**Kick-off: three-jaw pneumatic parallel gripper with stripper plate**

Our dealers equip robots that load lathes. Their customers need a gripper that picks up round steel blanks, centres them and leaves them seated in a horizontal chuck. Blanks now tend to stick to the fingers when the jaws open. We plan 600 grippers a year.

What it must do:
- Carry 4.5 kg at 6 bar, blanks oily and held from outside. Each jaw closes with 450 N. It must also grip in bores.
- Move each jaw 5 mm, centre within 0.1 mm, and open or close in 0.05 s.
- On release, push the part at least 3 mm off the fingers with at least 15 N, without a third air line.
- Survive a snagged part: 700 N on one jaw's finger face, along the axis and away from the robot.
- Run on 3 to 7 bar for ten million cycles, in coolant mist and stray chips.
- Stay within 105 mm across with the jaws open, 70 mm in height and 1.1 kg.

What it must fit:
- Adapter plate: three M5 screws at 120° on a 71 mm circle, and two 4 mm dowels on that circle, midway between screws.
- Air: two M5 push-in fittings with 10 mm hexagons.
- Round cylinder switches, 4 x 22 mm, fitted and set with the gripper on its robot.
- Finger blanks, front type: two M5 screws 12.8 mm apart, and two 4 mm dowels at the same spacing, 7.4 mm nearer the robot.
- Finger blanks, top type: a 5 mm dowel midway between two M4 screws 14.8 mm apart, in line with the jaw's travel. Their feet are 12 mm wide.

Works cost should stay under €400, so that dealers can sell at about €1,000. We are a precision machining shop. There is no money for dedicated tooling at this volume, and one fitter assembles on a plain bench without fixtures.

**Design reasoning**

The payload sets the grip. The part weighs 44 N, and the stripper pushes against it with up to 28 N. Oily steel gives a friction of about 0.1. Three jaws at 450 N then hold 135 N, 1.9 times that load at rest. The other hard case is the snagged part, which tries to lever one jaw out of the gripper.

**Making three jaws move as one**

Three small radial cylinders would be simple, but nothing would make them move together, so they wouldn't centre. I use one piston on the axis and a wedge with three sloping rails, one hooked into each jaw. The hooks drive the jaws both ways, so the gripper also works in bores.

The wedge angle trades height against bore. I allow 0.6 for friction with short fingers.

- At 45° to the axis the piston needs 1,350 / 0.6 = 2,250 N. At 6 bar, with a 16 mm rod, that is a 71 mm bore. The bolt holes on the 71 mm circle begin 32.75 mm from the axis, so it would cut into them.
- At 20° the piston travels 13.7 mm for 5 mm of jaw. That travel counts twice in the height, in the cylinder and in the wedge's room, and the gripper would be just over 70 mm high.
- At 30° the piston needs 1,350 x tan 30° / 0.6 = 1,300 N, which is a 55 mm bore. An 8.7 mm stroke moves each jaw 5.0 mm.

So it is 30°. Closing force is 0.6 N/mm² x π/4 x (55² − 16²) = 1,305 N, which gives 452 N per jaw. The piston pulls down to close and rises to open.

Each rail is a T, 13 mm wide on a 5.5 mm web. At 7 bar and without friction, a flank that closes one jaw alone carries 1,522 / sin 30° = 3,044 N on about 60 mm², or 51 MPa. That calls for greased, hardened steel, whose wear is to be tested. Jaws and wedge are 16MnCr5, machined soft, case-hardened and ground on the working faces. The T-slots have 0.6 mm of room beside rail and web, so the grinding wheel's worn corners don't matter.

If one jaw meets the part first, the wedge is pushed sideways. Three flats on the wedge run on guides in the body, and below them the rod runs in a phosphor bronze bush. The worst case is one jaw gripping alone in a bore at 7 bar. Its rail presses about 18.4 mm off the axis, and the flats lie 12.3 mm above the bush, which therefore takes about 1,663 x 18.4 / 12.3 = 2,500 N, or 2,500 / (16 x 5.9) = 26 MPa. The piston is 0.4 mm smaller than its bore and only seals.

**One body for cylinder and slides**

A steel body would weigh 2.8 times as much as an aluminium one and add about 0.65 kg, which breaks the mass limit. I take 7075-T6, hard anodised. A separate cylinder tube would add a joint and a seal, so the bore is cut straight into the body. Outside, cylinder and rod-seal gland are turned in one chucking, which keeps them concentric. The jaw channels are open at the top, so an ordinary end mill cuts them.

The bottom cover is 3.8 mm thick in a 4 mm recess. Its six M3 screws sit in ears that pass between the mounting bolts. At 7 bar the air pushes on it with 0.7 x π/4 x 61² = 2,050 N, or 340 N per screw. It flexes at every opening stroke, so its seal groove has 1 mm root radii.

The two ports lie 18 mm apart, so a socket on one hexagon clears the other. Opening takes 20.7 cm³ at 7 bar absolute, or 0.145 l of free air. In 0.05 s that is 2.9 l/s, which is about the most that a 2 mm passage passes. The lower passage enters a throat wider than the piston's ring, so the ring never crosses a hole.

Ten 6 x 3 mm magnets in the piston trip the switches however the piston is turned. The two switch slots are open to the side and widen from 25 mm above the mounting face, so a switch goes in, and its lead comes out, with the gripper on the robot. No other wiring is needed.

**Holding the jaws down**

Six hardened strips could retain the jaws, but that means six ground pieces with their own screws and perhaps dowels. The €400 aim decides for one slotted plate with six M6 screws. The channel walls guide the jaws, so the plate only holds down and needs no dowels. Its 13.5 mm slots let the top fingers stand on the jaws and leave about 3.7 mm over each jaw's edges.

The snag is worst with the jaw open, its face 46.2 mm from the axis. The jaw tips over the plate's rim, which takes about 940 N, half on each side of the slot. From there to the nearest screw is 15.3 mm, and the section through that screw's countersink has a modulus of about 43 mm³, so the plate bends at 470 x 15.3 / 43 = 167 MPa. Even unhardened, the steel yields only at about 300 MPa, so it carries that.

**Pushing the part off**

A second piston would need the third air line, so springs do this job. A clipped triangular plate stands between the fingers on three pins, each with a coil spring in its hollow collar. The rate is 81,500 x 0.56⁴ / (8 x 5.04³ x 18) = 0.435 N/mm. Fitted at 22 mm from 40 mm free, the three give 23.5 N, and 28 N when pressed 3.7 mm.

A part may press on one corner, 31 mm from the axis. With collars 19 mm long and a friction of 0.15, drag takes 2 x 0.15 x 31 / 19 = 0.49 of the push, so the plate still moves. For 15 N at that corner the springs must give at least 15 x 1.49 = 22.4 N; with 19 N, only 13 N would arrive there. Their drawing must therefore ask for at least 7.5 N from each at 22 mm. Collars shorter than about 9 mm would jam.

**Building it on a bare bench**

The jaws must hook onto the wedge before they enter their channels. The fitter lays the wedge down, rod up, and slides each jaw down its rail until it rests on the bench. The body, with rod seal and bush fitted, is lowered over them upside down. Piston, central M6 screw and cover follow. Then the gripper is turned upright, and the top plate goes on with the stripper already attached. The same six screws give access later for fresh grease. The springs are coiled from wire, the other made pieces are cut from bar or plate, and rings, screws and magnets are standard.

**Against the targets**

- Payload 4.5 kg and 450 N per jaw: the payload is met by calculation, with a factor of 1.9 at rest. The 450 N isn't shown yet, as the 452 N rests on the assumed 0.6 for friction. That is to be tested; if it comes out lower, the wedge angle must shrink. With 1 g of upward acceleration the factor is only 1.2. Both hold with the gripper pointing down; held level at the chuck, a long blank can tip in the fingers, and that is to be tested. For a factor of 2 at 1 g, the instructions prescribe toothed grip faces for the fingers, which aren't part of the gripper. The faces need a friction of 2 x (88 + 28) / 1,356 = 0.17, to be tested on oily blanks; they may mark the part.
- Grip in bores: met by calculation; the opening force is the larger, 0.6 x π/4 x 55² = 1,425 N.
- Jaw travel: met, 5.0 mm.
- Centring within 0.1 mm: to be tested. The toleranced faces should close on the axis within 0.05 mm, and guide play adds to that.
- 0.05 s: to be tested with real valve and hose, as the air passages have nothing in hand. If it takes longer, they must be wider than 2 mm. The end stops are metal with no cushion, so heavy fingers need throttled air.
- Stripper: met by calculation, with 3.7 mm and, from springs at their lower limit, 22.5 N for a centred part. A part that touches only one corner gets 22.5 / 1.49 = 15.1 N. As the collars' friction of 0.15 is assumed, the push at a corner is to be tested. The price is grip: pressed, the springs reach about 28 N, and smooth fingers then hold only 135 / 72 = 1.9 times the load at rest.
- 700 N snag: met by calculation for parts held from outside, at about 167 MPa with the jaw open. A bore grip on long fingers pries the same way and adds to it; the finger length that the plate allows there must be worked out, and that is to be tested.
- 3 to 7 bar: it works over the range, but at 3 bar smooth fingers hold 68 N against 72 N, so the instructions derate the payload. With toothed faces and a factor of 2 at 1 g it is (678 x 0.17 / 2 − 28) / 19.6 = 1.5 kg at 3 bar, rising in a straight line to 4.5 kg at 6 bar, if the test confirms the 0.17.
- Ten million cycles: to be tested. I estimate 70 MPa of amplitude in the cover's groove against 95 MPa allowable. The wear of bush and rails under one-sided grips is open too, and so is that of the piston and rod rings, which slide 174 km.
- Mist and chips: to be tested. The jaw tops are open and only greased, which is the price of top-mounted fingers and low height. If chips get into the slides, the plate's slots need covers.
- Size: met, 95 mm across the open jaws and 60.7 mm high.
- Mass: estimated between 0.9 and 1.0 kg, so met if weighing confirms it.
- Adapter, fittings, switches and finger blanks: met at the given sizes, but the upper fitting's hexagon clears the jaw above it by only 0.2 mm, so a finger there must not reach below the jaw, and a socket can grip the hexagon only beyond the jaw's face. The switching points are to be tested.
- €400: not costed, and the check valve in the box counts towards it. Gripper and valve must be priced before release. The single top plate, the bore in the body and the standard bought parts serve it.

One trade-off remains: nothing holds the grip if the air fails. A spring for that would cost height. So a double pilot-operated check valve, with a vent for servicing, goes into the box with each gripper. Fitted in the two hoses close to the gripper, it traps the air. The instructions require that the robot's own valve keeps its position when air or power fails, or it could open the check. How long the check holds a blank, and what it costs of the 0.05 s, has to be tested.

I won't release the gripper before the check valve has held a blank with the air cut off, and toothed faces have held an oily one.

design.py (build123d, millimetres) builds the pieces and their assembly, and ends with product, the parts list, where each made piece names the folder of its shop programs. Its other words: bodies: what moves as one, the first standing still; joins: how the copies of a body hold; joints: a tree, each at 0 in the pose drawn; stops: copies that meet at the end of a range; loops: pins that close a linkage; springs: their two ends; order: each copy with the way it comes from, and how far; show: about six seconds of the product at work; stands: false if it is held, hung or bolted down; mounted: what a wall, door or bench holds; along: threaded on before the wire is fixed; part_of: the larger machine; yearly: how many are made in a year; spec: the ratings, loads, sizes and flows of such a product; drives: what moves each axis; tools: tool points with their payload; tolerances: datums, sizes and fits that matter, by piece.

FILE: design.py
"""Three-jaw pneumatic centring gripper with a triple wedge and a spring-loaded stripper plate."""
import math

from build123d import *


# Body. Its own +X lies along a jaw; the notches lie midway between the jaws.
JAWS = 3
BODY_D, BODY_H = 80, 49
BODY_TURN = 30  # from the product's +X to the jaw above the air ports
FOOT_CHAMFER, SEAM_CHAMFER, EDGE_CHAMFER = 0.5, 0.2, 0.3
CHANNEL_W, CHANNEL_DEPTH = 21, 18
CHANNEL_Z = BODY_H - CHANNEL_DEPTH
NOTCH_W, NOTCH_TURN = 10.5, 180 / JAWS
MOUNT_PCD, MOUNT_HOLE = 71, 5.5  # three M5 bolts, their heads in the notches
DOWEL_D, DOWEL_DEPTH, DOWEL_ANGLES = 4, 6, (120, 240)  # H7 for ISO 8734 pins, on the bolt circle

CORE = {3: 2.5, 4: 3.3, 5: 4.2, 6: 5}
PITCH = {3: 0.5, 4: 0.7, 5: 0.8, 6: 1}
CLEARANCE = {3: 3.4, 6: 6.6}
HEAD_D = {3: 6.72, 6: 13.44}  # countersunk heads, ISO 10642
RUNOUT_D, RUNOUT_DEPTH = {3: 3.4, 6: 6.4}, {3: 2, 6: 3}  # a counterbore for the screw's thread run-out, where the head lies close to the tapped hole
SOCKET = {3: (2, 1.3), 6: (4, 2.6)}  # across flats, depth
DRILL_POINT = 140
REAM_STOCK, REAM_RUNOUT = 0.2, 1  # a reamed or ground hole is drilled so much smaller and deeper
MOUTH = 0.2  # chamfer of tapped and reamed holes

# Top plate
PLATE_T, PLATE_CHAMFER, PLATE_CORNER = 5.5, 0.5, 0.6  # corner: where slots and notches meet the rim
PLATE_TOP = BODY_H + PLATE_T
SLOT_W, SLOT_END, SLOT_CORNER = 13.5, 16, 3  # over each jaw; its end is measured from the axis
PLATE_SCREW, PLATE_SCREW_PCD, PLATE_SCREW_ANGLE, PLATE_SINK = 6, 62, 31, 14.2  # angle: to each side of a jaw
FLARE_D, FLARE_ANGLE = 16, 120  # the countersinks' flatter mouths
PLATE_SCREW_L, PLATE_THREAD, PLATE_DRILL = 16, 13.5, 16.5
PIN_HOLE = 6.6

# Jaws, closed
JAW_FACE = 41.2  # from the axis to the finger face
SIDE_PLAY, TOP_PLAY = 0.07, 0.06  # before coating, which leaves 0.04 and 0.05
JAW_W, JAW_H = CHANNEL_W - SIDE_PLAY, CHANNEL_DEPTH - TOP_PLAY
JAW_NOSE, MITRE_GAP = 4, 0.6  # from the axis to the nose; between neighbouring jaws
FINGER_PITCH = 12.8
FINGER_SCREW, FINGER_SCREW_Z = 5, 10.8  # for the fingers' ISO 4762 screws
FINGER_DOWEL, FINGER_DOWEL_Z = 4, 3.4  # H7 for ISO 8734 pins
FINGER_THREAD, FINGER_DRILL, FINGER_DOWEL_DEPTH = 8, 10.5, 6
TOP_DOWEL, TOP_DOWEL_BACK = 5, 12.7  # behind the finger face
TOP_SCREW, TOP_SCREW_PITCH = 4, 14.8  # one to each side of the dowel
TOP_THREAD, TOP_DRILL, TOP_DOWEL_DEPTH = 6, 8.2, 5

# Wedge: three T-rails that run in T-slots of the jaws, and between them three flats that run on the body
WEDGE_ANGLE, STROKE = 30, 8.7  # from the axis; of the piston
SLOPE = math.tan(math.radians(WEDGE_ANGLE))
JAW_STROKE = STROKE * SLOPE
WEDGE_D, WEDGE_H = 42, 9.5
END_GAP = 0.4  # over and under the wedge at the ends of its stroke
WEDGE_TOP = BODY_H - END_GAP - STROKE
WEDGE_Z = WEDGE_TOP - WEDGE_H
HOOK_R = 12  # from the axis to the pulling flank, at the wedge's top
RAIL_W, WEB_W = 13, 5.5
TRACK_T, LIP_T = 3.5, 3  # the jaw's T-slot and its lips, square to the flanks
TRACK_PLAY, LIP_GAP = 0.04, 0.25  # between the flanks; under the lips
TRACK_R, TRACK_GAP = 0.5, 0.6  # the corners that cutter and grinding wheel leave; the room beside rail and web that clears them
TRACK_LEAD = 1.2  # depth of the lead-in at the T-slot's mouth
FLAT_R, FLAT_PLAY, FLAT_CHAMFER = 15, 0.04, 0.5  # from the axis to the body's three guides; play of each before coating
POCKET_CORNER = 6  # the wedge's room under the channels
POCKET_Z = WEDGE_Z - END_GAP

# Cylinder
BORE, ROD = 55, 16
BORE_ALLOWANCE = 0.02  # what anodising adds, less what honing takes: the finished bore is H7
BAR, MOST_BAR = 6, 7  # working and highest pressure
ROD_PLAY, PISTON_PLAY = 0.06, 0.4  # the bush closes by 0.02 as it is pressed in
BORE_LEAD, ROD_LEAD, LEAD_ANGLE = 2, 1.5, 20  # where a seal passes an edge
LEAD_SLOPE = math.tan(math.radians(LEAD_ANGLE))
RECESS_DEPTH = 4  # for the bottom cover
THROAT_D, THROAT_Z = BORE + 2 * BORE_LEAD * LEAD_SLOPE, 7.1  # wider than the piston seal; the lower air passage ends in it
PISTON_H, PISTON_HUB, HUB_RISE = 9, 34, 0.3  # the hubs are the stops, and let the air spread
ROOF_Z = RECESS_DEPTH + PISTON_H + STROKE
BUSH_D, BUSH_L, BUSH_SEAT, BUSH_PRESS = 22, 6.5, 4.6, 0.04
WELL_D, WELL_DEPTH = 23, 2.2  # in the piston's crown; it takes the bush's end when the jaws are open
SHOULDER_Z = RECESS_DEPTH + PISTON_H - WELL_DEPTH
ROD_L = WEDGE_Z - SHOULDER_Z
PILOT_D, PILOT_L, PILOT_DEPTH, PILOT_PLAY = 9, 2.6, 2.8, 0.05  # the rod's end centres the piston; its shoulder bears
RELIEF_D, RELIEF_W, PILOT_ROOT = 15.4, 1, 0.5  # grinding relief at the rod's root; radius at the pilot's
PISTON_SCREW, PISTON_SCREW_L, PISTON_SINK, ROD_THREAD, ROD_DRILL = 6, 16, 14, 14, 17
LIP_HOLE = 16.3  # above the rod seal
# Like poles up: 4 mT in the switch slots however the piston is turned, and over 2.8 mT within 5.8 mm of their plane
MAGNETS, MAGNET_D, MAGNET_T, MAGNET_PCD = 10, 6, 3, 42.5
MAGNET_DEPTH, GLUE_GAP = 3.1, 0.1

# O-rings (bore, cord) and their grooves
PISTON_SEAL, PISTON_GROOVE_D, PISTON_GROOVE_W, PISTON_GROOVE_Z = (50, 2.5), 50.7, 3, 4.7
ROD_SEAL, GLAND_D, GLAND_W = (ROD, 2), 19.3, 2.5
HUB_SEAL, HUB_GROOVE_D, HUB_GROOVE_DEPTH = (PILOT_D, 1.5), 13, 1.15  # the rod's ground pilot is its inner wall
COVER_SEAL, COVER_GROOVE_W, COVER_GROOVE_DEPTH = (58, 1.5), 3.2, 1.15  # the ring lies against the outer wall
COVER_GROOVE_R = 1  # the groove's roots are round, as the cover flexes there at every stroke
COVER_GROOVE_D = COVER_SEAL[0] + 2 * COVER_SEAL[1]

# Bottom cover: a disc with an ear for each screw, sunk in the mounting face
COVER_D, COVER_T, EAR_R, EAR_BLEND, COVER_GAP = 63, 3.8, 4.3, 5, 0.2
COVER_SCREWS, COVER_SCREW, COVER_SCREW_L, COVER_PCD, COVER_SINK = 6, 3, 10, 67, 7
COVER_THREAD, COVER_DRILL = 7.5, 9.5
COVER_TURN = 180 / COVER_SCREWS

# Air ports (M5, for push-in fittings with a 10 mm hexagon)
PORT, PORT_THREAD, PORT_DRILL = 5, 6, 7.5
OPEN_PORT_Z, CLOSE_PORT_Z = 7, 25  # far enough apart for a socket
PORT_FLAT = 0.5  # the fittings seal on it
PORT_FACE = BODY_D / 2 - PORT_FLAT
PASSAGE_D = 2
OPEN_PASSAGE_Z, OPEN_PASSAGE_END = 6, 27
RISER_X = 19  # the upper passage turns down through the cylinder's roof

# Two C-slots for round 4 x 22 cylinder switches, one to each side of the rear notch. With the gripper on its robot, a switch
# is laid into the entry and slid down: tip down and 6 above the mounting face it senses "closed", tip up and at 25 "open".
SWITCH_D, SWITCH_SLOT, SWITCH_X, SWITCH_Y = 4.2, 3, 35.5, 11  # along and across that notch
ENTRY_W, ENTRY_Z, ENTRY_X = 4.4, 25, 33.5  # open from this height to the top plate; its floor
SWITCH_L = ENTRY_Z + ENTRY_W / 2

# Stripper
STRIPPER_T, STRIPPER_GAP = 2.5, 3.7
STRIPPER_D, STRIPPER_SIDE = 62, 16.7  # over the clipped corners; from the axis to a side
STRIPPER_Z = PLATE_TOP + STRIPPER_GAP
STRIPPER_SCREW, STRIPPER_SINK = 3, 7.4
STRIPPER_SCREW_L, STRIPPER_HOLE, PIN_THREAD, PIN_DRILL, PIN_MOUTH = 8, 4, 7.5, 9.5, 0.3
PIN_D, PIN_PCD = 5.5, 49
PIN_SEAT_PLAY, PIN_SEAT_DEPTH = 0.05, 0.6  # each pin's end is located in a seat of the plate; half the play goes in anodising
PIN_L = STRIPPER_Z + PIN_SEAT_DEPTH - BODY_H
GUIDE_D, GUIDE_DEPTH, COLLAR_L = 8, 23.2, 19  # the pin's collar slides in the body
GUIDE_PLAY = 0.22  # takes up the positions of guides and seats, and the pins' lean
CUP_D, CUP_DEPTH = 6, 17  # the collar is hollow and holds the spring
SPRING_OD, SPRING_WIRE, SPRING_COILS, SPRING_FREE, SPRING_FITTED = 5.6, 0.56, 18, 40, 22  # 23.5 to 28 N in all
SPRING_Z = BODY_H - COLLAR_L + CUP_DEPTH - SPRING_FITTED

UP = (Align.CENTER, Align.CENTER, Align.MIN)
DOWN = (Align.CENTER, Align.CENTER, Align.MAX)
OUTWARD = (Align.MIN, Align.CENTER)
INWARD = (Align.MAX, Align.CENTER)


def polar(radius, angle):
    return radius * math.cos(math.radians(angle)), radius * math.sin(math.radians(angle))


def circle_of(pcd, count, start=0):
    return [polar(pcd / 2, start + k * 360 / count) for k in range(count)]


JAW_ANGLES = [k * 360 / JAWS for k in range(JAWS)]
PLATE_SCREWS_AT = [polar(PLATE_SCREW_PCD / 2, a + side * PLATE_SCREW_ANGLE) for a in JAW_ANGLES for side in (-1, 1)]
PINS_AT = circle_of(PIN_PCD, JAWS, NOTCH_TURN)
MOUNTS_AT = circle_of(MOUNT_PCD, JAWS, NOTCH_TURN)
DOWELS_AT = [polar(MOUNT_PCD / 2, a) for a in DOWEL_ANGLES]
COVER_SCREWS_AT = circle_of(COVER_PCD, COVER_SCREWS, COVER_TURN)
MAGNETS_AT = circle_of(MAGNET_PCD, MAGNETS)
SWITCHES_AT = [polar(math.hypot(SWITCH_X, SWITCH_Y), NOTCH_TURN + side * math.degrees(math.atan(SWITCH_Y / SWITCH_X))) for side in (-1, 1)]
PASSAGES = [(OPEN_PASSAGE_Z, OPEN_PASSAGE_END), (CLOSE_PORT_Z, RISER_X - PASSAGE_D)]  # height, and inner end
TOP_SCREWS_AT = [(-TOP_DOWEL_BACK + side * TOP_SCREW_PITCH / 2, 0) for side in (-1, 1)]
JAW_HOOK = (HOOK_R - JAW_FACE, 0, WEDGE_TOP - CHANNEL_Z)  # a point of the pulling flank, in the jaw
WEDGE_HOOK = (HOOK_R, 0, WEDGE_H)  # the same point in the wedge
LEAD_X = JAW_HOOK[0] - (JAW_H - TRACK_LEAD - JAW_HOOK[2]) * SLOPE + MOUTH  # the lead-in is a V, whose tip lies inside the T-slot
LEAD_TIP = TRACK_LEAD + MOUTH


def point_of(d):
    """The length of a drill's point."""
    return d / 2 / math.tan(math.radians(DRILL_POINT / 2))


def hole_tool(*steps, mouth=MOUTH):
    """A blind hole down from z = 0: steps of (diameter, depth), a chamfered mouth and the drill's point."""
    outline, top = [(0, 0), (steps[0][0] / 2 + mouth, 0)] if mouth else [(0, 0)], mouth
    for d, depth in steps:
        outline += [(d / 2, -top), (d / 2, -depth)]
        top = depth
    with BuildPart(mode=Mode.PRIVATE) as tool:
        with BuildSketch(Plane.XZ):
            Polygon(*outline, (0, -top - point_of(steps[-1][0])), align=None)
        revolve(axis=Axis.Z)
    return tool.part


def tapped(size, thread, drill):
    return hole_tool((size, thread), (CORE[size], drill))


def counterbored(size, thread, drill, mouth=MOUTH):
    """A tapped hole that begins with room for the screw's thread run-out."""
    return hole_tool((RUNOUT_D[size], RUNOUT_DEPTH[size]), (size, thread), (CORE[size], drill), mouth=mouth)


def reamed(d, depth):
    return hole_tool((d, depth), (d - REAM_STOCK, depth + REAM_RUNOUT))


def sunk(size, sink):
    """How far a countersunk head lies under the face."""
    return (sink - HEAD_D[size]) / 2


def track_plane(hook):
    """Square to a wedge track: x runs outward from the pulling flank, y across, z up the track."""
    out, up = polar(1, WEDGE_ANGLE)
    return Plane(origin=hook, x_dir=(out, 0, up), z_dir=(-up, 0, out))


def cover_outline(gap=0):
    with BuildSketch(mode=Mode.PRIVATE) as outline:
        Circle(COVER_D / 2 + gap)
        with Locations(*COVER_SCREWS_AT):
            Circle(EAR_R + gap)
        fillet([v for v in outline.vertices() if abs(Vector(v).length - COVER_D / 2 - gap) < 1e-4 and abs(v.Y) > 1], EAR_BLEND - gap)
    return outline.sketch


def notches():
    with BuildSketch(mode=Mode.PRIVATE) as outline:
        with PolarLocations(MOUNT_PCD / 2, JAWS, NOTCH_TURN):
            Circle(NOTCH_W / 2)
            Rectangle(NOTCH_W, NOTCH_W, align=OUTWARD)
    return outline.sketch


def rim_chamfers(r, height, lower, upper):
    """Two rings that take the lower and the upper edge off a round piece."""
    with BuildPart(mode=Mode.PRIVATE) as rings:
        with BuildSketch(Plane.XZ):
            Polygon((r - lower - 1, -1), (r + 1, -1), (r + 1, lower + 1), align=None)
            Polygon((r + 1, height - upper - 1), (r + 1, height + 1), (r - upper - 1, height + 1), align=None)
        revolve(axis=Axis.Z)
    return rings.part


def make_body():
    r, seat_top, bore = BODY_D / 2, ROOF_Z + BUSH_SEAT, (BORE + BORE_ALLOWANCE) / 2
    with BuildPart() as body:
        Cylinder(r, BODY_H, align=UP)
        # Jaw channels, and between them the wedge's three guides, which run on down into its pocket
        with BuildSketch(Plane.XY.offset(CHANNEL_Z)):
            with PolarLocations(0, JAWS):
                Rectangle(BODY_D, CHANNEL_W, align=OUTWARD)
        extrude(amount=CHANNEL_DEPTH, mode=Mode.SUBTRACT)
        with BuildSketch(Plane.XY.offset(POCKET_Z)) as pocket:
            RegularPolygon(FLAT_R, JAWS, major_radius=False)
            fillet(pocket.vertices(), POCKET_CORNER)
        extrude(amount=BODY_H - POCKET_Z, mode=Mode.SUBTRACT)
        chamfer(body.edges().group_by(Axis.Z)[-1].filter_by(GeomType.LINE), EDGE_CHAMFER)
        add(rim_chamfers(r, BODY_H, FOOT_CHAMFER, SEAM_CHAMFER), mode=Mode.SUBTRACT)
        with BuildSketch(Plane.XY.offset(CHANNEL_Z)):
            add(notches())
        extrude(amount=CHANNEL_DEPTH, mode=Mode.SUBTRACT)
        # Cylinder with its throat and lead-in, bush seat and the rod seal's gland
        with BuildSketch(Plane.XZ):
            Polygon((0, RECESS_DEPTH), (THROAT_D / 2 + EDGE_CHAMFER, RECESS_DEPTH), (THROAT_D / 2, RECESS_DEPTH + EDGE_CHAMFER),
                    (THROAT_D / 2, THROAT_Z), (bore, THROAT_Z + BORE_LEAD), (bore, ROOF_Z),
                    (BUSH_D / 2 + EDGE_CHAMFER, ROOF_Z), (BUSH_D / 2, ROOF_Z + EDGE_CHAMFER), (BUSH_D / 2, seat_top),
                    (GLAND_D / 2 + EDGE_CHAMFER, seat_top), (GLAND_D / 2, seat_top + EDGE_CHAMFER), (GLAND_D / 2, seat_top + GLAND_W),
                    (LIP_HOLE / 2, seat_top + GLAND_W), (LIP_HOLE / 2, POCKET_Z - EDGE_CHAMFER), (LIP_HOLE / 2 + EDGE_CHAMFER, POCKET_Z),
                    (0, POCKET_Z), align=None)
        revolve(axis=Axis.Z, mode=Mode.SUBTRACT)
        # Top face: the plate's threads, the stripper's guides and spring seats
        with Locations(Plane.XY.offset(BODY_H)):
            with Locations(*PLATE_SCREWS_AT):
                add(tapped(PLATE_SCREW, PLATE_THREAD, PLATE_DRILL), mode=Mode.SUBTRACT)
            with Locations(*PINS_AT):
                CounterSinkHole(GUIDE_D / 2, GUIDE_D / 2 + EDGE_CHAMFER, GUIDE_DEPTH, 90)
                Cylinder((GUIDE_D - REAM_STOCK) / 2, BODY_H - SPRING_Z, align=DOWN, mode=Mode.SUBTRACT)
        # Mounting face: the cover's recess and threads, bolt holes, dowel holes, switch bores
        extrude(cover_outline(COVER_GAP), amount=RECESS_DEPTH, mode=Mode.SUBTRACT)
        with Locations(*[Location((x, y, RECESS_DEPTH), (180, 0, 0)) for x, y in COVER_SCREWS_AT]):
            add(tapped(COVER_SCREW, COVER_THREAD, COVER_DRILL), mode=Mode.SUBTRACT)
        with Locations(*[Location(at, (180, 0, 0)) for at in MOUNTS_AT]):
            CounterSinkHole(MOUNT_HOLE / 2, MOUNT_HOLE / 2 + MOUTH, BODY_H, 90)
        with Locations(*[Location(at, (180, 0, 0)) for at in DOWELS_AT]):
            add(reamed(DOWEL_D, DOWEL_DEPTH), mode=Mode.SUBTRACT)
        with Locations(*[Location(at, (180, 0, 0)) for at in SWITCHES_AT]):
            add(hole_tool((SWITCH_D, SWITCH_L), mouth=0), mode=Mode.SUBTRACT)
        with Locations(Location((RISER_X, 0, ROOF_Z), (180, 0, 0))):
            add(hole_tool((PASSAGE_D, CLOSE_PORT_Z - ROOF_Z), mouth=0), mode=Mode.SUBTRACT)
        # Side: the switch slots' mouths and entries, and the two air ports in their flat
        for floor, width, low, high in ((SWITCH_X, SWITCH_SLOT, -SWITCH_SLOT, SWITCH_L), (ENTRY_X, ENTRY_W, ENTRY_Z, BODY_H + ENTRY_W)):
            with BuildSketch(Plane.YZ.rotated((0, 0, NOTCH_TURN)).offset(floor)):
                with Locations(*[(side * SWITCH_Y, (low + high) / 2) for side in (-1, 1)]):
                    SlotOverall(high - low, width, rotation=90)
            extrude(amount=r - floor, mode=Mode.SUBTRACT)
        with BuildSketch():
            with Locations((PORT_FACE, 0)):
                Rectangle(2 * PORT_FLAT, CHANNEL_W, align=OUTWARD)
        extrude(amount=CHANNEL_Z, mode=Mode.SUBTRACT)
        with Locations(Plane.YZ.offset(PORT_FACE)):
            with Locations((0, OPEN_PORT_Z), (0, CLOSE_PORT_Z)):
                CounterSinkHole(PORT / 2, PORT / 2 + MOUTH, PORT_THREAD, 90)
                Cylinder(CORE[PORT] / 2, PORT_DRILL, align=DOWN, mode=Mode.SUBTRACT)
            for z, end in PASSAGES:
                with Locations((0, z)):
                    add(hole_tool((PASSAGE_D, PORT_FACE - end), mouth=0), mode=Mode.SUBTRACT)
    return body.part


def make_top_plate():
    with BuildPart() as plate:
        # A slot over each jaw, and the bolt notches
        with BuildSketch() as outline:
            Circle(BODY_D / 2)
            with PolarLocations(SLOT_END, JAWS):
                RectangleRounded(BODY_D / 2, SLOT_W, SLOT_CORNER, align=OUTWARD, mode=Mode.SUBTRACT)
            add(notches(), mode=Mode.SUBTRACT)
            fillet(outline.vertices().sort_by_distance((0, 0, 0))[-4 * JAWS:], PLATE_CORNER)
        extrude(amount=PLATE_T)
        chamfer(plate.edges().group_by(Axis.Z)[-1], SEAM_CHAMFER)
        add(rim_chamfers(BODY_D / 2, PLATE_T, SEAM_CHAMFER, PLATE_CHAMFER), mode=Mode.SUBTRACT)
        with Locations(Plane.XY.offset(PLATE_T)):
            with Locations(*PLATE_SCREWS_AT):
                CounterSinkHole(CLEARANCE[PLATE_SCREW] / 2, PLATE_SINK / 2, counter_sink_angle=90)
                CounterSinkHole(CLEARANCE[PLATE_SCREW] / 2, FLARE_D / 2, counter_sink_angle=FLARE_ANGLE)
            with Locations(*PINS_AT):
                CounterSinkHole(PIN_HOLE / 2, PIN_HOLE / 2 + EDGE_CHAMFER, counter_sink_angle=90)
    return plate.part


def jaw_outline(stock=0):
    """The jaw from above. Its nose is mitred, so that the three jaws close in on the axis together."""
    half, flare = JAW_W / 2 + stock, math.tan(math.radians(NOTCH_TURN))
    apex = MITRE_GAP / 2 / math.sin(math.radians(NOTCH_TURN))
    side = [(stock, half), (apex + half / flare - JAW_FACE, half), (JAW_NOSE - JAW_FACE, (JAW_NOSE - apex) * flare)]
    return side + [(x, -y) for x, y in reversed(side)]


def make_jaw():
    """The origin is the middle of the finger face's lower edge; the jaw opens along +X."""
    with BuildPart() as jaw:
        with BuildSketch():
            Polygon(*jaw_outline(), align=None)
        extrude(amount=JAW_H)
        chamfer(jaw.edges().filter_by(Axis.X), EDGE_CHAMFER)
        # The sloping inner end and its T-slot
        with BuildSketch(track_plane(JAW_HOOK)):
            with Locations((-LIP_T, 0)):
                Rectangle(JAW_H, 2 * JAW_W, align=INWARD)
            Rectangle(LIP_T, WEB_W + 2 * TRACK_GAP, align=INWARD)
            RectangleRounded(TRACK_T, RAIL_W + 2 * TRACK_GAP, TRACK_R, align=OUTWARD)
        extrude(amount=JAW_H, both=True, mode=Mode.SUBTRACT)
        # A lead-in for the rail at the top of the lips
        with BuildSketch(Plane.XY.offset(JAW_H)):
            with Locations((LEAD_X, 0)):
                SlotCenterToCenter(RAIL_W, 2 * LEAD_TIP, rotation=90)
        extrude(amount=-TRACK_LEAD - MOUTH / 2, taper=45, mode=Mode.SUBTRACT)
        # Finger face: two threads over two dowel holes
        with Locations(Plane.YZ):
            with Locations(*[(side * FINGER_PITCH / 2, FINGER_SCREW_Z) for side in (-1, 1)]):
                add(tapped(FINGER_SCREW, FINGER_THREAD, FINGER_DRILL), mode=Mode.SUBTRACT)
            with Locations(*[(side * FINGER_PITCH / 2, FINGER_DOWEL_Z) for side in (-1, 1)]):
                add(reamed(FINGER_DOWEL, FINGER_DOWEL_DEPTH), mode=Mode.SUBTRACT)
        # Top: a dowel hole between two threads
        with Locations(Plane.XY.offset(JAW_H)):
            with Locations(*TOP_SCREWS_AT):
                add(tapped(TOP_SCREW, TOP_THREAD, TOP_DRILL), mode=Mode.SUBTRACT)
            with Locations((-TOP_DOWEL_BACK, 0)):
                add(reamed(TOP_DOWEL, TOP_DOWEL_DEPTH), mode=Mode.SUBTRACT)
    return jaw.part


def make_wedge():
    """The origin is the rod's root; the rod points down."""
    r, pilot, end = (ROD - ROD_PLAY) / 2, (PILOT_D - PILOT_PLAY) / 2, -ROD_L - PILOT_L
    with BuildPart() as wedge:
        with BuildSketch():
            RegularPolygon(FLAT_R - FLAT_PLAY, JAWS, major_radius=False)
            Circle(WEDGE_D / 2, mode=Mode.INTERSECT)
        extrude(amount=WEDGE_H)
        chamfer(wedge.edges().group_by(Axis.Z)[0].filter_by(GeomType.LINE), FLAT_CHAMFER)
        # Each rail: its sloping end, the room for the jaw beside it, and a groove in both its sides for the jaw's lips
        for angle in JAW_ANGLES:
            with BuildSketch(Rot(Z=angle) * track_plane(WEDGE_HOOK).location):
                with Locations((TRACK_T - TRACK_PLAY / 2, 0)):
                    Rectangle(WEDGE_H, 2 * RAIL_W, align=OUTWARD)
                for side in (-1, 1):
                    with Locations((-LIP_T - LIP_GAP, side * RAIL_W)):
                        Rectangle(WEDGE_H, RAIL_W, align=OUTWARD)
                    with Locations((-LIP_T - LIP_GAP, side * (WEB_W + RAIL_W) / 2)):
                        RectangleRounded(LIP_T + LIP_GAP + TRACK_PLAY / 2, RAIL_W, TRACK_R, align=OUTWARD)
            extrude(amount=2 * WEDGE_H, both=True, mode=Mode.SUBTRACT)
        # Rod, with the piston's pilot, a lead-in for its seal and a relief at its root
        with BuildSketch(Plane.XZ) as rod:
            Polygon((0, 0), (0, end), (pilot - EDGE_CHAMFER, end), (pilot, end + EDGE_CHAMFER), (pilot, -ROD_L), (r - ROD_LEAD * LEAD_SLOPE, -ROD_L),
                    (r, ROD_LEAD - ROD_L), (r, -RELIEF_W), (RELIEF_D / 2, -RELIEF_W), (RELIEF_D / 2, 0), align=None)
            fillet(rod.vertices().sort_by_distance((pilot, -ROD_L))[0], PILOT_ROOT)
        revolve(axis=Axis.Z)
        with Locations(Location((0, 0, end), (180, 0, 0))):
            add(counterbored(PISTON_SCREW, ROD_THREAD, ROD_DRILL), mode=Mode.SUBTRACT)
    return wedge.part


def make_piston():
    r, hub, well = (BORE - PISTON_PLAY) / 2, PISTON_HUB / 2, WELL_D / 2
    crown, floor, groove_top = PISTON_H - HUB_RISE, PISTON_H - WELL_DEPTH, PISTON_GROOVE_Z + PISTON_GROOVE_W
    with BuildPart() as piston:
        with BuildSketch(Plane.XZ):
            Polygon((0, 0), (hub, 0), (hub + HUB_RISE, HUB_RISE), (r - EDGE_CHAMFER, HUB_RISE), (r, HUB_RISE + EDGE_CHAMFER),
                    (r, PISTON_GROOVE_Z), (PISTON_GROOVE_D / 2, PISTON_GROOVE_Z), (PISTON_GROOVE_D / 2, groove_top), (r, groove_top),
                    (r, crown - EDGE_CHAMFER), (r - EDGE_CHAMFER, crown), (hub + HUB_RISE, crown), (hub, PISTON_H),
                    (well + EDGE_CHAMFER, PISTON_H), (well, PISTON_H - EDGE_CHAMFER), (well, floor), (0, floor), align=None)
        revolve(axis=Axis.Z)
        # In the well's floor: the hub seal's recess and the seat of the rod's pilot
        with Locations((0, 0, floor)):
            Cylinder(HUB_GROOVE_D / 2, HUB_GROOVE_DEPTH, align=DOWN, mode=Mode.SUBTRACT)
            Cylinder(PILOT_D / 2, PILOT_DEPTH, align=DOWN, mode=Mode.SUBTRACT)
        with Locations(Rot(X=180)):
            CounterSinkHole(CLEARANCE[PISTON_SCREW] / 2, PISTON_SINK / 2, counter_sink_angle=90)
        with Locations(*[(x, y, crown) for x, y in MAGNETS_AT]):
            Cylinder((MAGNET_D + GLUE_GAP) / 2, MAGNET_DEPTH, align=DOWN, mode=Mode.SUBTRACT)
    return piston.part


def make_rod_bush():
    with BuildPart() as bush:
        with BuildSketch():
            Circle((BUSH_D + BUSH_PRESS) / 2)
            Circle(ROD / 2, mode=Mode.SUBTRACT)
        extrude(amount=BUSH_L)
        chamfer(bush.edges().filter_by(GeomType.CIRCLE), EDGE_CHAMFER)
    return bush.part


def make_bottom_cover():
    with BuildPart() as cover:
        extrude(cover_outline(), amount=COVER_T)
        chamfer(cover.edges().filter_by(Plane.XY), SEAM_CHAMFER)
        with BuildSketch(Plane.XY.offset(COVER_T)):
            Circle(COVER_GROOVE_D / 2)
            Circle(COVER_GROOVE_D / 2 - COVER_GROOVE_W, mode=Mode.SUBTRACT)
        extrude(amount=-COVER_GROOVE_DEPTH, mode=Mode.SUBTRACT)
        fillet(cover.edges(Select.LAST).group_by(Axis.Z)[0], COVER_GROOVE_R)
        with Locations(*[Location(at, (180, 0, 0)) for at in COVER_SCREWS_AT]):
            CounterSinkHole(CLEARANCE[COVER_SCREW] / 2, COVER_SINK / 2, counter_sink_angle=90)
    return cover.part


def make_stripper_plate():
    with BuildPart() as plate:
        with BuildSketch():
            RegularPolygon(STRIPPER_SIDE, JAWS, major_radius=False, rotation=NOTCH_TURN)
            Circle(STRIPPER_D / 2, mode=Mode.INTERSECT)
        extrude(amount=STRIPPER_T)
        chamfer(plate.edges().group_by(Axis.Z)[-1], SEAM_CHAMFER)
        with Locations(*[(x, y, STRIPPER_T) for x, y in PINS_AT]):
            CounterSinkHole(STRIPPER_HOLE / 2, STRIPPER_SINK / 2, counter_sink_angle=90)
        with Locations(*PINS_AT):
            Cylinder((PIN_D + PIN_SEAT_PLAY) / 2, PIN_SEAT_DEPTH, align=UP, mode=Mode.SUBTRACT)
    return plate.part


def make_stripper_pin():
    """The origin is the top of the collar, which stops under the top plate."""
    with BuildPart() as pin:
        Cylinder((GUIDE_D - GUIDE_PLAY) / 2, COLLAR_L, align=DOWN)
        chamfer(pin.edges().filter_by(GeomType.CIRCLE).sort_by(Axis.Z)[0], EDGE_CHAMFER)
        Cylinder(PIN_D / 2, PIN_L, align=UP)
        chamfer(pin.edges().filter_by(GeomType.CIRCLE).sort_by(Axis.Z)[-1], SEAM_CHAMFER)
        with Locations(Location((0, 0, -COLLAR_L), (180, 0, 0))):
            CounterSinkHole(CUP_D / 2, CUP_D / 2 + MOUTH, CUP_DEPTH, 90)
        with Locations((0, 0, PIN_L)):
            add(counterbored(STRIPPER_SCREW, PIN_THREAD, PIN_DRILL, PIN_MOUTH), mode=Mode.SUBTRACT)
    return pin.part


def make_stripper_spring():
    with BuildPart() as spring:
        with BuildSketch():
            Circle(SPRING_OD / 2)
            Circle(SPRING_OD / 2 - SPRING_WIRE, mode=Mode.SUBTRACT)
        extrude(amount=SPRING_FITTED)
    return spring.part


def make_magnet():
    with BuildPart() as magnet:
        Cylinder(MAGNET_D / 2, MAGNET_T, align=UP)
        chamfer(magnet.edges().filter_by(GeomType.CIRCLE), SEAM_CHAMFER)
    return magnet.part


def make_o_ring(bore, cord):
    with BuildPart() as ring:
        Torus((bore + cord) / 2, cord / 2)
    return ring.part


def make_screw(size, length):
    """Countersunk socket screw, ISO 10642."""
    r, head, tip = size / 2, HEAD_D[size] / 2, size / 10
    flats, depth = SOCKET[size]
    with BuildPart() as screw:
        with BuildSketch(Plane.XZ):
            Polygon((0, 0), (0, -length), (r - tip, -length), (r, tip - length), (r, r - head), (head, 0), align=None)
        revolve(axis=Axis.Z)
        with BuildSketch():
            RegularPolygon(flats / 2, 6, major_radius=False)
        extrude(amount=-depth, mode=Mode.SUBTRACT)
    return screw.part


def place(z, at=(0, 0), turn=0, down=False):
    """A place in the body's frame."""
    return Rot(Z=BODY_TURN + turn) * Location((*at, z), (180 * down, 0, 0))


def in_product(x, y, z):
    return [round(v, 4) for v in place(z, (x, y)).position]

JAW_TURNS = [JAW_ANGLES[k - 1] for k in range(JAWS)]  # the first jaw opens toward -Y
COVER_Z = RECESS_DEPTH - COVER_T

if __name__ == "__main__":
    jaw, pin, spring, magnet = make_jaw(), make_stripper_pin(), make_stripper_spring(), make_magnet()
    plate_screw = make_screw(PLATE_SCREW, PLATE_SCREW_L)
    cover_screw = make_screw(COVER_SCREW, COVER_SCREW_L)
    stripper_screw = make_screw(STRIPPER_SCREW, STRIPPER_SCREW_L)
    assembly = Compound(children=[
        place(0) * make_body(),  # Body-1
        place(BODY_H) * make_top_plate(),  # Top plate-1
        *[place(PLATE_TOP - sunk(PLATE_SCREW, PLATE_SINK), at) * plate_screw for at in PLATE_SCREWS_AT],  # Plate screw, thread lock
        *[place(CHANNEL_Z, (JAW_FACE, 0), turn) * jaw for turn in JAW_TURNS],  # Jaw
        place(WEDGE_Z) * make_wedge(),  # Wedge-1
        place(ROOF_Z + BUSH_SEAT - BUSH_L) * make_rod_bush(),  # Rod bush-1
        place(ROOF_Z + BUSH_SEAT + GLAND_W / 2) * make_o_ring(*ROD_SEAL),  # Rod seal-1
        place(RECESS_DEPTH) * make_piston(),  # Piston-1
        place(RECESS_DEPTH + PISTON_GROOVE_Z + PISTON_GROOVE_W / 2) * make_o_ring(*PISTON_SEAL),  # Piston seal-1
        place(SHOULDER_Z - HUB_GROOVE_DEPTH / 2) * make_o_ring(*HUB_SEAL),  # Hub seal-1
        *[place(RECESS_DEPTH + PISTON_H - HUB_RISE - MAGNET_DEPTH, at) * magnet for at in MAGNETS_AT],  # Magnet
        place(RECESS_DEPTH + sunk(PISTON_SCREW, PISTON_SINK), down=True) * make_screw(PISTON_SCREW, PISTON_SCREW_L),  # Piston screw, thread lock-1
        place(COVER_Z) * make_bottom_cover(),  # Bottom cover-1
        place(RECESS_DEPTH - COVER_GROOVE_DEPTH / 2) * make_o_ring(*COVER_SEAL),  # Cover seal-1
        *[place(COVER_Z + sunk(COVER_SCREW, COVER_SINK), at, down=True) * cover_screw for at in COVER_SCREWS_AT],  # Cover screw, thread lock
        *[place(SPRING_Z, at) * spring for at in PINS_AT],  # Stripper spring
        *[place(BODY_H, at) * pin for at in PINS_AT],  # Stripper pin
        place(STRIPPER_Z) * make_stripper_plate(),  # Stripper plate-1
        *[place(STRIPPER_Z + STRIPPER_T - sunk(STRIPPER_SCREW, STRIPPER_SINK), at) * stripper_screw for at in PINS_AT],  # Stripper screw, thread lock
    ])


def copies(name, count):
    return [f"{name}-{k + 1}" for k in range(count)]


def radial(turn, out=1, up=0):
    """A point or a direction in the plane of one jaw."""
    return in_product(*polar(out, turn), up)


def o_ring(sizes):
    return {"bought": "ORING {}x{}".format(*sizes), "material": "rubber NBR", "finish": "black rubber"}


def screw(size, length, finish="blackened steel"):
    return {"bought": f"ISO10642 M{size}x{length}", "finish": finish}


def thrice(x, y, z):
    """A point of a piece, and its twins at the other two jaws."""
    return [list((Rot(Z=angle) * Pos(x, y, z)).position) for angle in JAW_ANGLES]


def on_flanks(hook, pull, push):
    """A point on each half of a track's pulling flank, and one on its pushing flank."""
    spots = [(pull, side * (WEB_W + RAIL_W) / 4) for side in (-1, 1)] + [(push, 0)]
    return [list(track_plane(hook).from_local_coords((*spot, -WEDGE_H / 2))) for spot in spots]


def faces(points, band):
    return [{"at": at, "place": band} for at in points]


def holes(centres, z, d, size, position):
    return [{"at": [*at, z], "d": d, "size": size, "position": position} for at in centres]


PULL = round(BAR / 10 * math.pi / 4 * (BORE**2 - ROD**2))  # N on the piston, closing
PEAK_PULL = round(PULL * MOST_BAR / BAR)
GRIP = round(0.6 * PULL / SLOPE)  # N on the three jaws together, after friction, with short fingers
STROKE_SECONDS = 0.05
ANODISED = "#70684a anodised aluminium"
FROM_ABOVE, FROM_BELOW = [0, 0, 1], [0, 0, -1]

# Datums, and the limits of both halves of every fit. The flanks are placed from the jaw's finger face and from the
# wedge's rod, so that the three finger faces close on the axis within 0.05.
MID_JAW, MID_PLAY = CHANNEL_Z + CHANNEL_DEPTH / 2, TRACK_PLAY / 2
ON_BORE, ON_ROD = [0, (BORE + BORE_ALLOWANCE) / 2, 2 * ROOF_Z / 3], [0, (ROD - ROD_PLAY) / 2, -ROD_L / 2]
ON_BUSH, ON_COLLAR = [0, (BUSH_D + BUSH_PRESS) / 2, BUSH_L / 2], [0, (GUIDE_D - GUIDE_PLAY) / 2, -COLLAR_L / 2]
ON_PILOT_SEAT = [0, PILOT_D / 2, PISTON_H - WELL_DEPTH - (HUB_GROOVE_DEPTH + PILOT_DEPTH) / 2]
LIMITS = {
    "Body": ([[BODY_D / 2 - 3, 0, 0], ON_BORE, [*DOWELS_AT[0], DOWEL_DEPTH / 2]], [
        {"at": ON_BORE, "size": "H7", "ra": 0.4},
        {"at": [0, BUSH_D / 2, ROOF_Z + BUSH_SEAT / 2], "size": "H7", "position": 0.02},
        {"at": [0, GLAND_D / 2, ROOF_Z + BUSH_SEAT + GLAND_W / 2], "size": "H9", "ra": 1.6},
        *holes(DOWELS_AT, DOWEL_DEPTH / 2, DOWEL_D, "H7", 0.05),
        *holes(PINS_AT, BODY_H - COLLAR_L / 2, GUIDE_D, "H7", 0.04),
        *faces([at for side in (-1, 1) for at in thrice(BODY_D / 4, side * CHANNEL_W / 2, MID_JAW)], 0.013),
        *faces(thrice(-FLAT_R, 0, MID_JAW), 0.013),
        *faces([*thrice(MOUNT_PCD / 2, 0, CHANNEL_Z), *thrice(*polar(BODY_D / 2 - 2, NOTCH_TURN / 2), BODY_H)], 0.02)]),
    "Jaw": ([[-TOP_DOWEL_BACK, 0, 0], [-TOP_DOWEL_BACK, -JAW_W / 2, JAW_H / 2], [0, 0, JAW_H / 2]], [
        *faces([[-TOP_DOWEL_BACK, JAW_W / 2, JAW_H / 2], [-TOP_DOWEL_BACK, JAW_W / 3, JAW_H]], 0.005),
        *faces(on_flanks(JAW_HOOK, 0, TRACK_T), 0.008),
        *[{"at": [-FINGER_DOWEL_DEPTH / 2, side * FINGER_PITCH / 2, FINGER_DOWEL_Z], "d": FINGER_DOWEL, "size": "H7", "position": 0.05} for side in (-1, 1)],
        *holes([(-TOP_DOWEL_BACK, 0)], JAW_H - TOP_DOWEL_DEPTH / 2, TOP_DOWEL, "H7", 0.05)]),
    "Wedge": ([ON_ROD, [0, (HUB_GROOVE_D + 1) / 2, -ROD_L], [FLAT_PLAY - FLAT_R, 0, WEDGE_H / 2]], [
        {"at": ON_ROD, "size": "h6", "ra": 0.2},
        {"at": [0, (PILOT_D - PILOT_PLAY) / 2, -ROD_L - PILOT_L / 2], "size": "h6", "position": 0.01},
        *faces(thrice(FLAT_PLAY - FLAT_R, 0, WEDGE_H / 2), 0.005),
        *faces([at for flank in on_flanks(WEDGE_HOOK, MID_PLAY, TRACK_T - MID_PLAY) for at in thrice(*flank)], 0.008)]),
    "Piston": ([[0, (HUB_GROOVE_D + WELL_D) / 4, PISTON_H - WELL_DEPTH], ON_PILOT_SEAT], [
        {"at": ON_PILOT_SEAT, "size": "H7"},
        {"at": [0, (BORE - PISTON_PLAY) / 2, PISTON_GROOVE_Z / 2], "size": "h8", "position": 0.03},
        {"at": [0, PISTON_GROOVE_D / 2, PISTON_GROOVE_Z + PISTON_GROOVE_W / 2], "size": "h8", "position": 0.03, "ra": 0.8},
        *faces([[0, (PILOT_D + HUB_GROOVE_D) / 4, PISTON_H - WELL_DEPTH - HUB_GROOVE_DEPTH]], 0.05)]),
    "Rod bush": ([ON_BUSH], [{"at": ON_BUSH, "size": "js7"}, {"at": [0, 0, BUSH_L / 2], "d": ROD, "size": "H7", "position": 0.02, "ra": 0.8}]),
    "Stripper plate": ([[0, 0, 0], *[[*at, PIN_SEAT_DEPTH / 2] for at in PINS_AT[:2]]], holes(PINS_AT, PIN_SEAT_DEPTH / 2, PIN_D + PIN_SEAT_PLAY, "js8", 0.04)),
    "Stripper pin": ([ON_COLLAR, [0, PIN_D / 2 - 2 * SEAM_CHAMFER, PIN_L]], [
        {"at": ON_COLLAR, "size": "h8", "ra": 0.8},
        {"at": [0, PIN_D / 2, PIN_L / 2], "size": "h8", "position": 0.02},
        *faces([[0, (PIN_D + GUIDE_D) / 4, 0]], 0.025)]),
    "Bottom cover": ([[0, 0, COVER_T]], faces([[0, (COVER_GROOVE_D - COVER_GROOVE_W) / 2, COVER_T - COVER_GROOVE_DEPTH]], 0.05)),
}

product = {
    "name": "Three-jaw pneumatic parallel gripper with stripper plate",
    "yearly": 600,
    "pieces": {
        "Body": {"folder": "body", "material": "aluminium 7075-T6", "finish": ANODISED},
        "Top plate": {"folder": "top_plate", "material": "case-hardening steel 16MnCr5", "finish": "#86827a nickel-plated steel"},
        "Jaw": {"folder": "jaw", "material": "case-hardening steel 16MnCr5", "finish": "#959290 nickel-plated steel"},
        "Wedge": {"folder": "wedge", "material": "case-hardening steel 16MnCr5", "finish": "ground steel"},
        "Piston": {"folder": "piston", "material": "aluminium 7075-T6", "finish": ANODISED},
        "Rod bush": {"folder": "rod_bush", "material": "phosphor bronze", "finish": "bronze"},
        "Bottom cover": {"folder": "bottom_cover", "material": "aluminium 7075-T6", "finish": ANODISED},
        "Stripper plate": {"folder": "stripper_plate", "material": "aluminium 7075-T6", "finish": "#857658 anodised aluminium"},
        "Stripper pin": {"folder": "stripper_pin", "material": "stainless steel 303", "finish": "stainless steel"},
        "Stripper spring": {"folder": "stripper_spring", "material": "spring steel", "finish": "spring steel"},
        "Plate screw, thread lock": screw(PLATE_SCREW, PLATE_SCREW_L),
        "Piston screw, thread lock": screw(PISTON_SCREW, PISTON_SCREW_L),
        "Cover screw, thread lock": screw(COVER_SCREW, COVER_SCREW_L),
        "Stripper screw, thread lock": screw(STRIPPER_SCREW, STRIPPER_SCREW_L, "stainless steel"),
        "Piston seal": o_ring(PISTON_SEAL),
        "Rod seal": o_ring(ROD_SEAL),
        "Hub seal": o_ring(HUB_SEAL),
        "Cover seal": o_ring(COVER_SEAL),
        "Magnet": {"bought": f"MAGNET {MAGNET_D}x{MAGNET_T}", "material": "neodymium", "finish": "nickel"},
    },
    "bodies": {
        "frame": ["Body-1"],
        "piston": ["Piston-1", "Wedge-1", "Piston seal-1", "Hub seal-1", *copies("Magnet", MAGNETS), "Piston screw, thread lock-1"],
        **{f"jaw {k + 1}": [f"Jaw-{k + 1}"] for k in range(JAWS)},
        "stripper": ["Stripper plate-1", *copies("Stripper pin", JAWS), *copies("Stripper screw, thread lock", JAWS)],
    },
    "joins": [["Rod bush-1", "Body-1", "press"], *[[magnet, "Piston-1", "glue"] for magnet in copies("Magnet", MAGNETS)]],
    "joints": [
        {"name": "piston", "type": "slide", "on": "frame", "moves": "piston", "at": [0, 0, ROOF_Z + BUSH_SEAT - BUSH_L / 2], "axis": [0, 0, 1], "range": [0, STROKE]},
        *[{"name": f"jaw {k + 1}", "type": "slide", "on": "frame", "moves": f"jaw {k + 1}", "axis": radial(turn),
           "at": radial(turn, JAW_FACE - TOP_DOWEL_BACK, CHANNEL_Z + JAW_H / 2), "range": [0, round(JAW_STROKE, 3)]} for k, turn in enumerate(JAW_TURNS)],
        {"name": "stripper", "type": "slide", "on": "frame", "moves": "stripper", "at": in_product(*PINS_AT[0], BODY_H - COLLAR_L / 2),
         "axis": [0, 0, 1], "range": [-STRIPPER_GAP, 0]},
    ],
    "loops": [{"between": [f"jaw {k + 1}", "piston"], "type": "slot", "axis": radial(turn + 90), "along": radial(turn, -SLOPE, 1),
               "at": radial(turn, HOOK_R + TRACK_T / 2 + WEDGE_H / 2 * SLOPE, WEDGE_Z + WEDGE_H / 2)} for k, turn in enumerate(JAW_TURNS)],
    "stops": [
        {"joint": "piston", "at": 0, "between": ["Piston-1", "Bottom cover-1"]},
        {"joint": "piston", "at": STROKE, "between": ["Piston-1", "Body-1"]},
        {"joint": "stripper", "at": 0, "between": ["Stripper pin-1", "Top plate-1"]},
        {"joint": "stripper", "at": -STRIPPER_GAP, "between": ["Stripper plate-1", "Top plate-1"]},
    ],
    "springs": [{"copy": f"Stripper spring-{k + 1}", "from": ["frame", in_product(*at, SPRING_Z)],
                 "to": ["stripper", in_product(*at, SPRING_Z + SPRING_FITTED)]} for k, at in enumerate(PINS_AT)],
    # Supply: air at 3 to 7 bar from a 5/2 valve on the robot, which keeps its position when air or power fails, through the
    # double check valve from the box, close to the gripper. The lower port opens the jaws, the upper one closes them.
    # The gripper has no electrics of its own; the user's switches sense the piston's magnets from the two C-slots.
    "drives": [{"joint": "piston", "by": ["Body-1", "Piston-1"], "rated": PULL, "peak": PEAK_PULL, "speed": round(STROKE / STROKE_SECONDS)}],
    # At the working pressure and a friction of 0.1 the jaws hold 136 N, 1.9 times the payload's 44 N and the stripper's 28 N together.
    "tools": [{"on": "Jaw-1", "at": radial(JAW_TURNS[0], JAW_FACE, CHANNEL_Z + JAW_H / 2), "payload_kg": 4.5}],
    # Slides, tracks, guides and seals are greased as they go in; the grease is no piece
    "order": [
        # Built upside down, one piece at a time and with no fixture: the wedge lies on the bench, rod up, each jaw slides
        # down its rail until it lies on the bench too, and the body is lowered over them, first the channels, then the rod.
        {"put": ["Wedge-1"]},
        *[{"put": [f"Jaw-{k + 1}"], "from": radial(turn, SLOPE, -1), "travel": 30} for k, turn in enumerate(JAW_TURNS)],
        {"group": "body", "steps": [
            {"put": ["Body-1"]},
            {"put": ["Rod seal-1"], "from": FROM_BELOW, "travel": 30},
            {"put": ["Rod bush-1"], "from": FROM_BELOW, "travel": 30}]},
        {"put": ["@body"], "from": FROM_BELOW, "travel": 45},
        {"put": ["Hub seal-1"], "from": FROM_BELOW, "travel": 15},
        {"group": "piston", "steps": [
            {"put": ["Piston-1"]},
            {"put": ["Piston seal-1"], "from": FROM_ABOVE, "travel": 10},
            {"put": copies("Magnet", MAGNETS), "from": FROM_ABOVE, "travel": 10}]},
        {"put": ["@piston"], "from": FROM_BELOW, "travel": 20},
        {"put": ["Piston screw, thread lock-1"], "from": FROM_BELOW, "travel": 25},
        {"group": "cover", "steps": [{"put": ["Bottom cover-1"]}, {"put": ["Cover seal-1"], "from": FROM_ABOVE, "travel": 10}]},
        {"put": ["@cover"], "from": FROM_BELOW, "travel": 10},
        {"put": copies("Cover screw, thread lock", COVER_SCREWS), "from": FROM_BELOW, "travel": 15},
        # The seats in the stripper plate locate the pins; soft jaws hold each collar while its screw is tightened.
        # Grease keeps the springs in the collars as the group goes onto the upright gripper.
        {"group": "top", "steps": [
            {"put": ["Top plate-1"]},
            {"put": copies("Stripper pin", JAWS), "from": FROM_BELOW, "travel": 15},
            {"put": ["Stripper plate-1"], "from": FROM_ABOVE, "travel": 10},
            {"put": copies("Stripper screw, thread lock", JAWS), "from": FROM_ABOVE, "travel": 15},
            {"put": copies("Stripper spring", JAWS), "from": FROM_BELOW, "travel": 25}]},
        {"put": ["@top"], "from": FROM_ABOVE, "travel": 45},
        {"put": copies("Plate screw, thread lock", len(PLATE_SCREWS_AT)), "from": FROM_ABOVE, "travel": 25},
    ],
    "show": [
        {"move": {"piston": STROKE, "stripper": 0}, "seconds": 1.2},
        {"move": {"piston": STROKE, "stripper": -STRIPPER_GAP}, "seconds": 0.9},
        {"move": {"piston": 0, "stripper": -STRIPPER_GAP}, "seconds": 1.2},
        {"move": {"piston": STROKE, "stripper": -STRIPPER_GAP}, "seconds": 1.2},
        {"move": {"piston": STROKE, "stripper": 0}, "seconds": 0.5},
        {"move": {"piston": 0, "stripper": 0}, "seconds": 1},
    ],
    "part_of": "robot arm",
    "stands": False,
    "mounted": ["Body-1"],  # bolted to the wrist's adapter plate
    # Limits hold for the sizes as drawn, before coating
    "tolerances": {name: {"general": "ISO 2768-mK", "datums": datums, "features": features} for name, (datums, features) in LIMITS.items()},
    "spec": {
        "size": [None, None, STRIPPER_Z + STRIPPER_T],
        "grams": 900,
        # Each port both fills and vents one side of the piston; "out" is a point in that room
        "flows": [{"of": "air", "bar": MOST_BAR, "in": in_product(PORT_FACE - 2, 0, port), "out": in_product(-BORE / 3, 0, room), "bore": PASSAGE_D}
                  for port, room in ((OPEN_PORT_Z, RECESS_DEPTH + HUB_RISE / 2), (CLOSE_PORT_Z, ROOF_Z - HUB_RISE / 2))],
        "work": [{"drive": "piston", "by": "fluid", "out": "jaw 1", "travel": round(JAW_STROKE, 1), "newtons": GRIP // JAWS, "rated": PULL}],
        "loads": [{"in": "Body-1", "bar": MOST_BAR}, {"on": "Jaw-1", "newtons": 700, "way": [0, 0, 1], "at": radial(JAW_TURNS[0], JAW_FACE, CHANNEL_Z + JAW_H / 2)}],
        "mates": [["Body-1", f"M{PORT}"], ["Body-1", f"PCD {MOUNT_PCD}"]],
    },
}
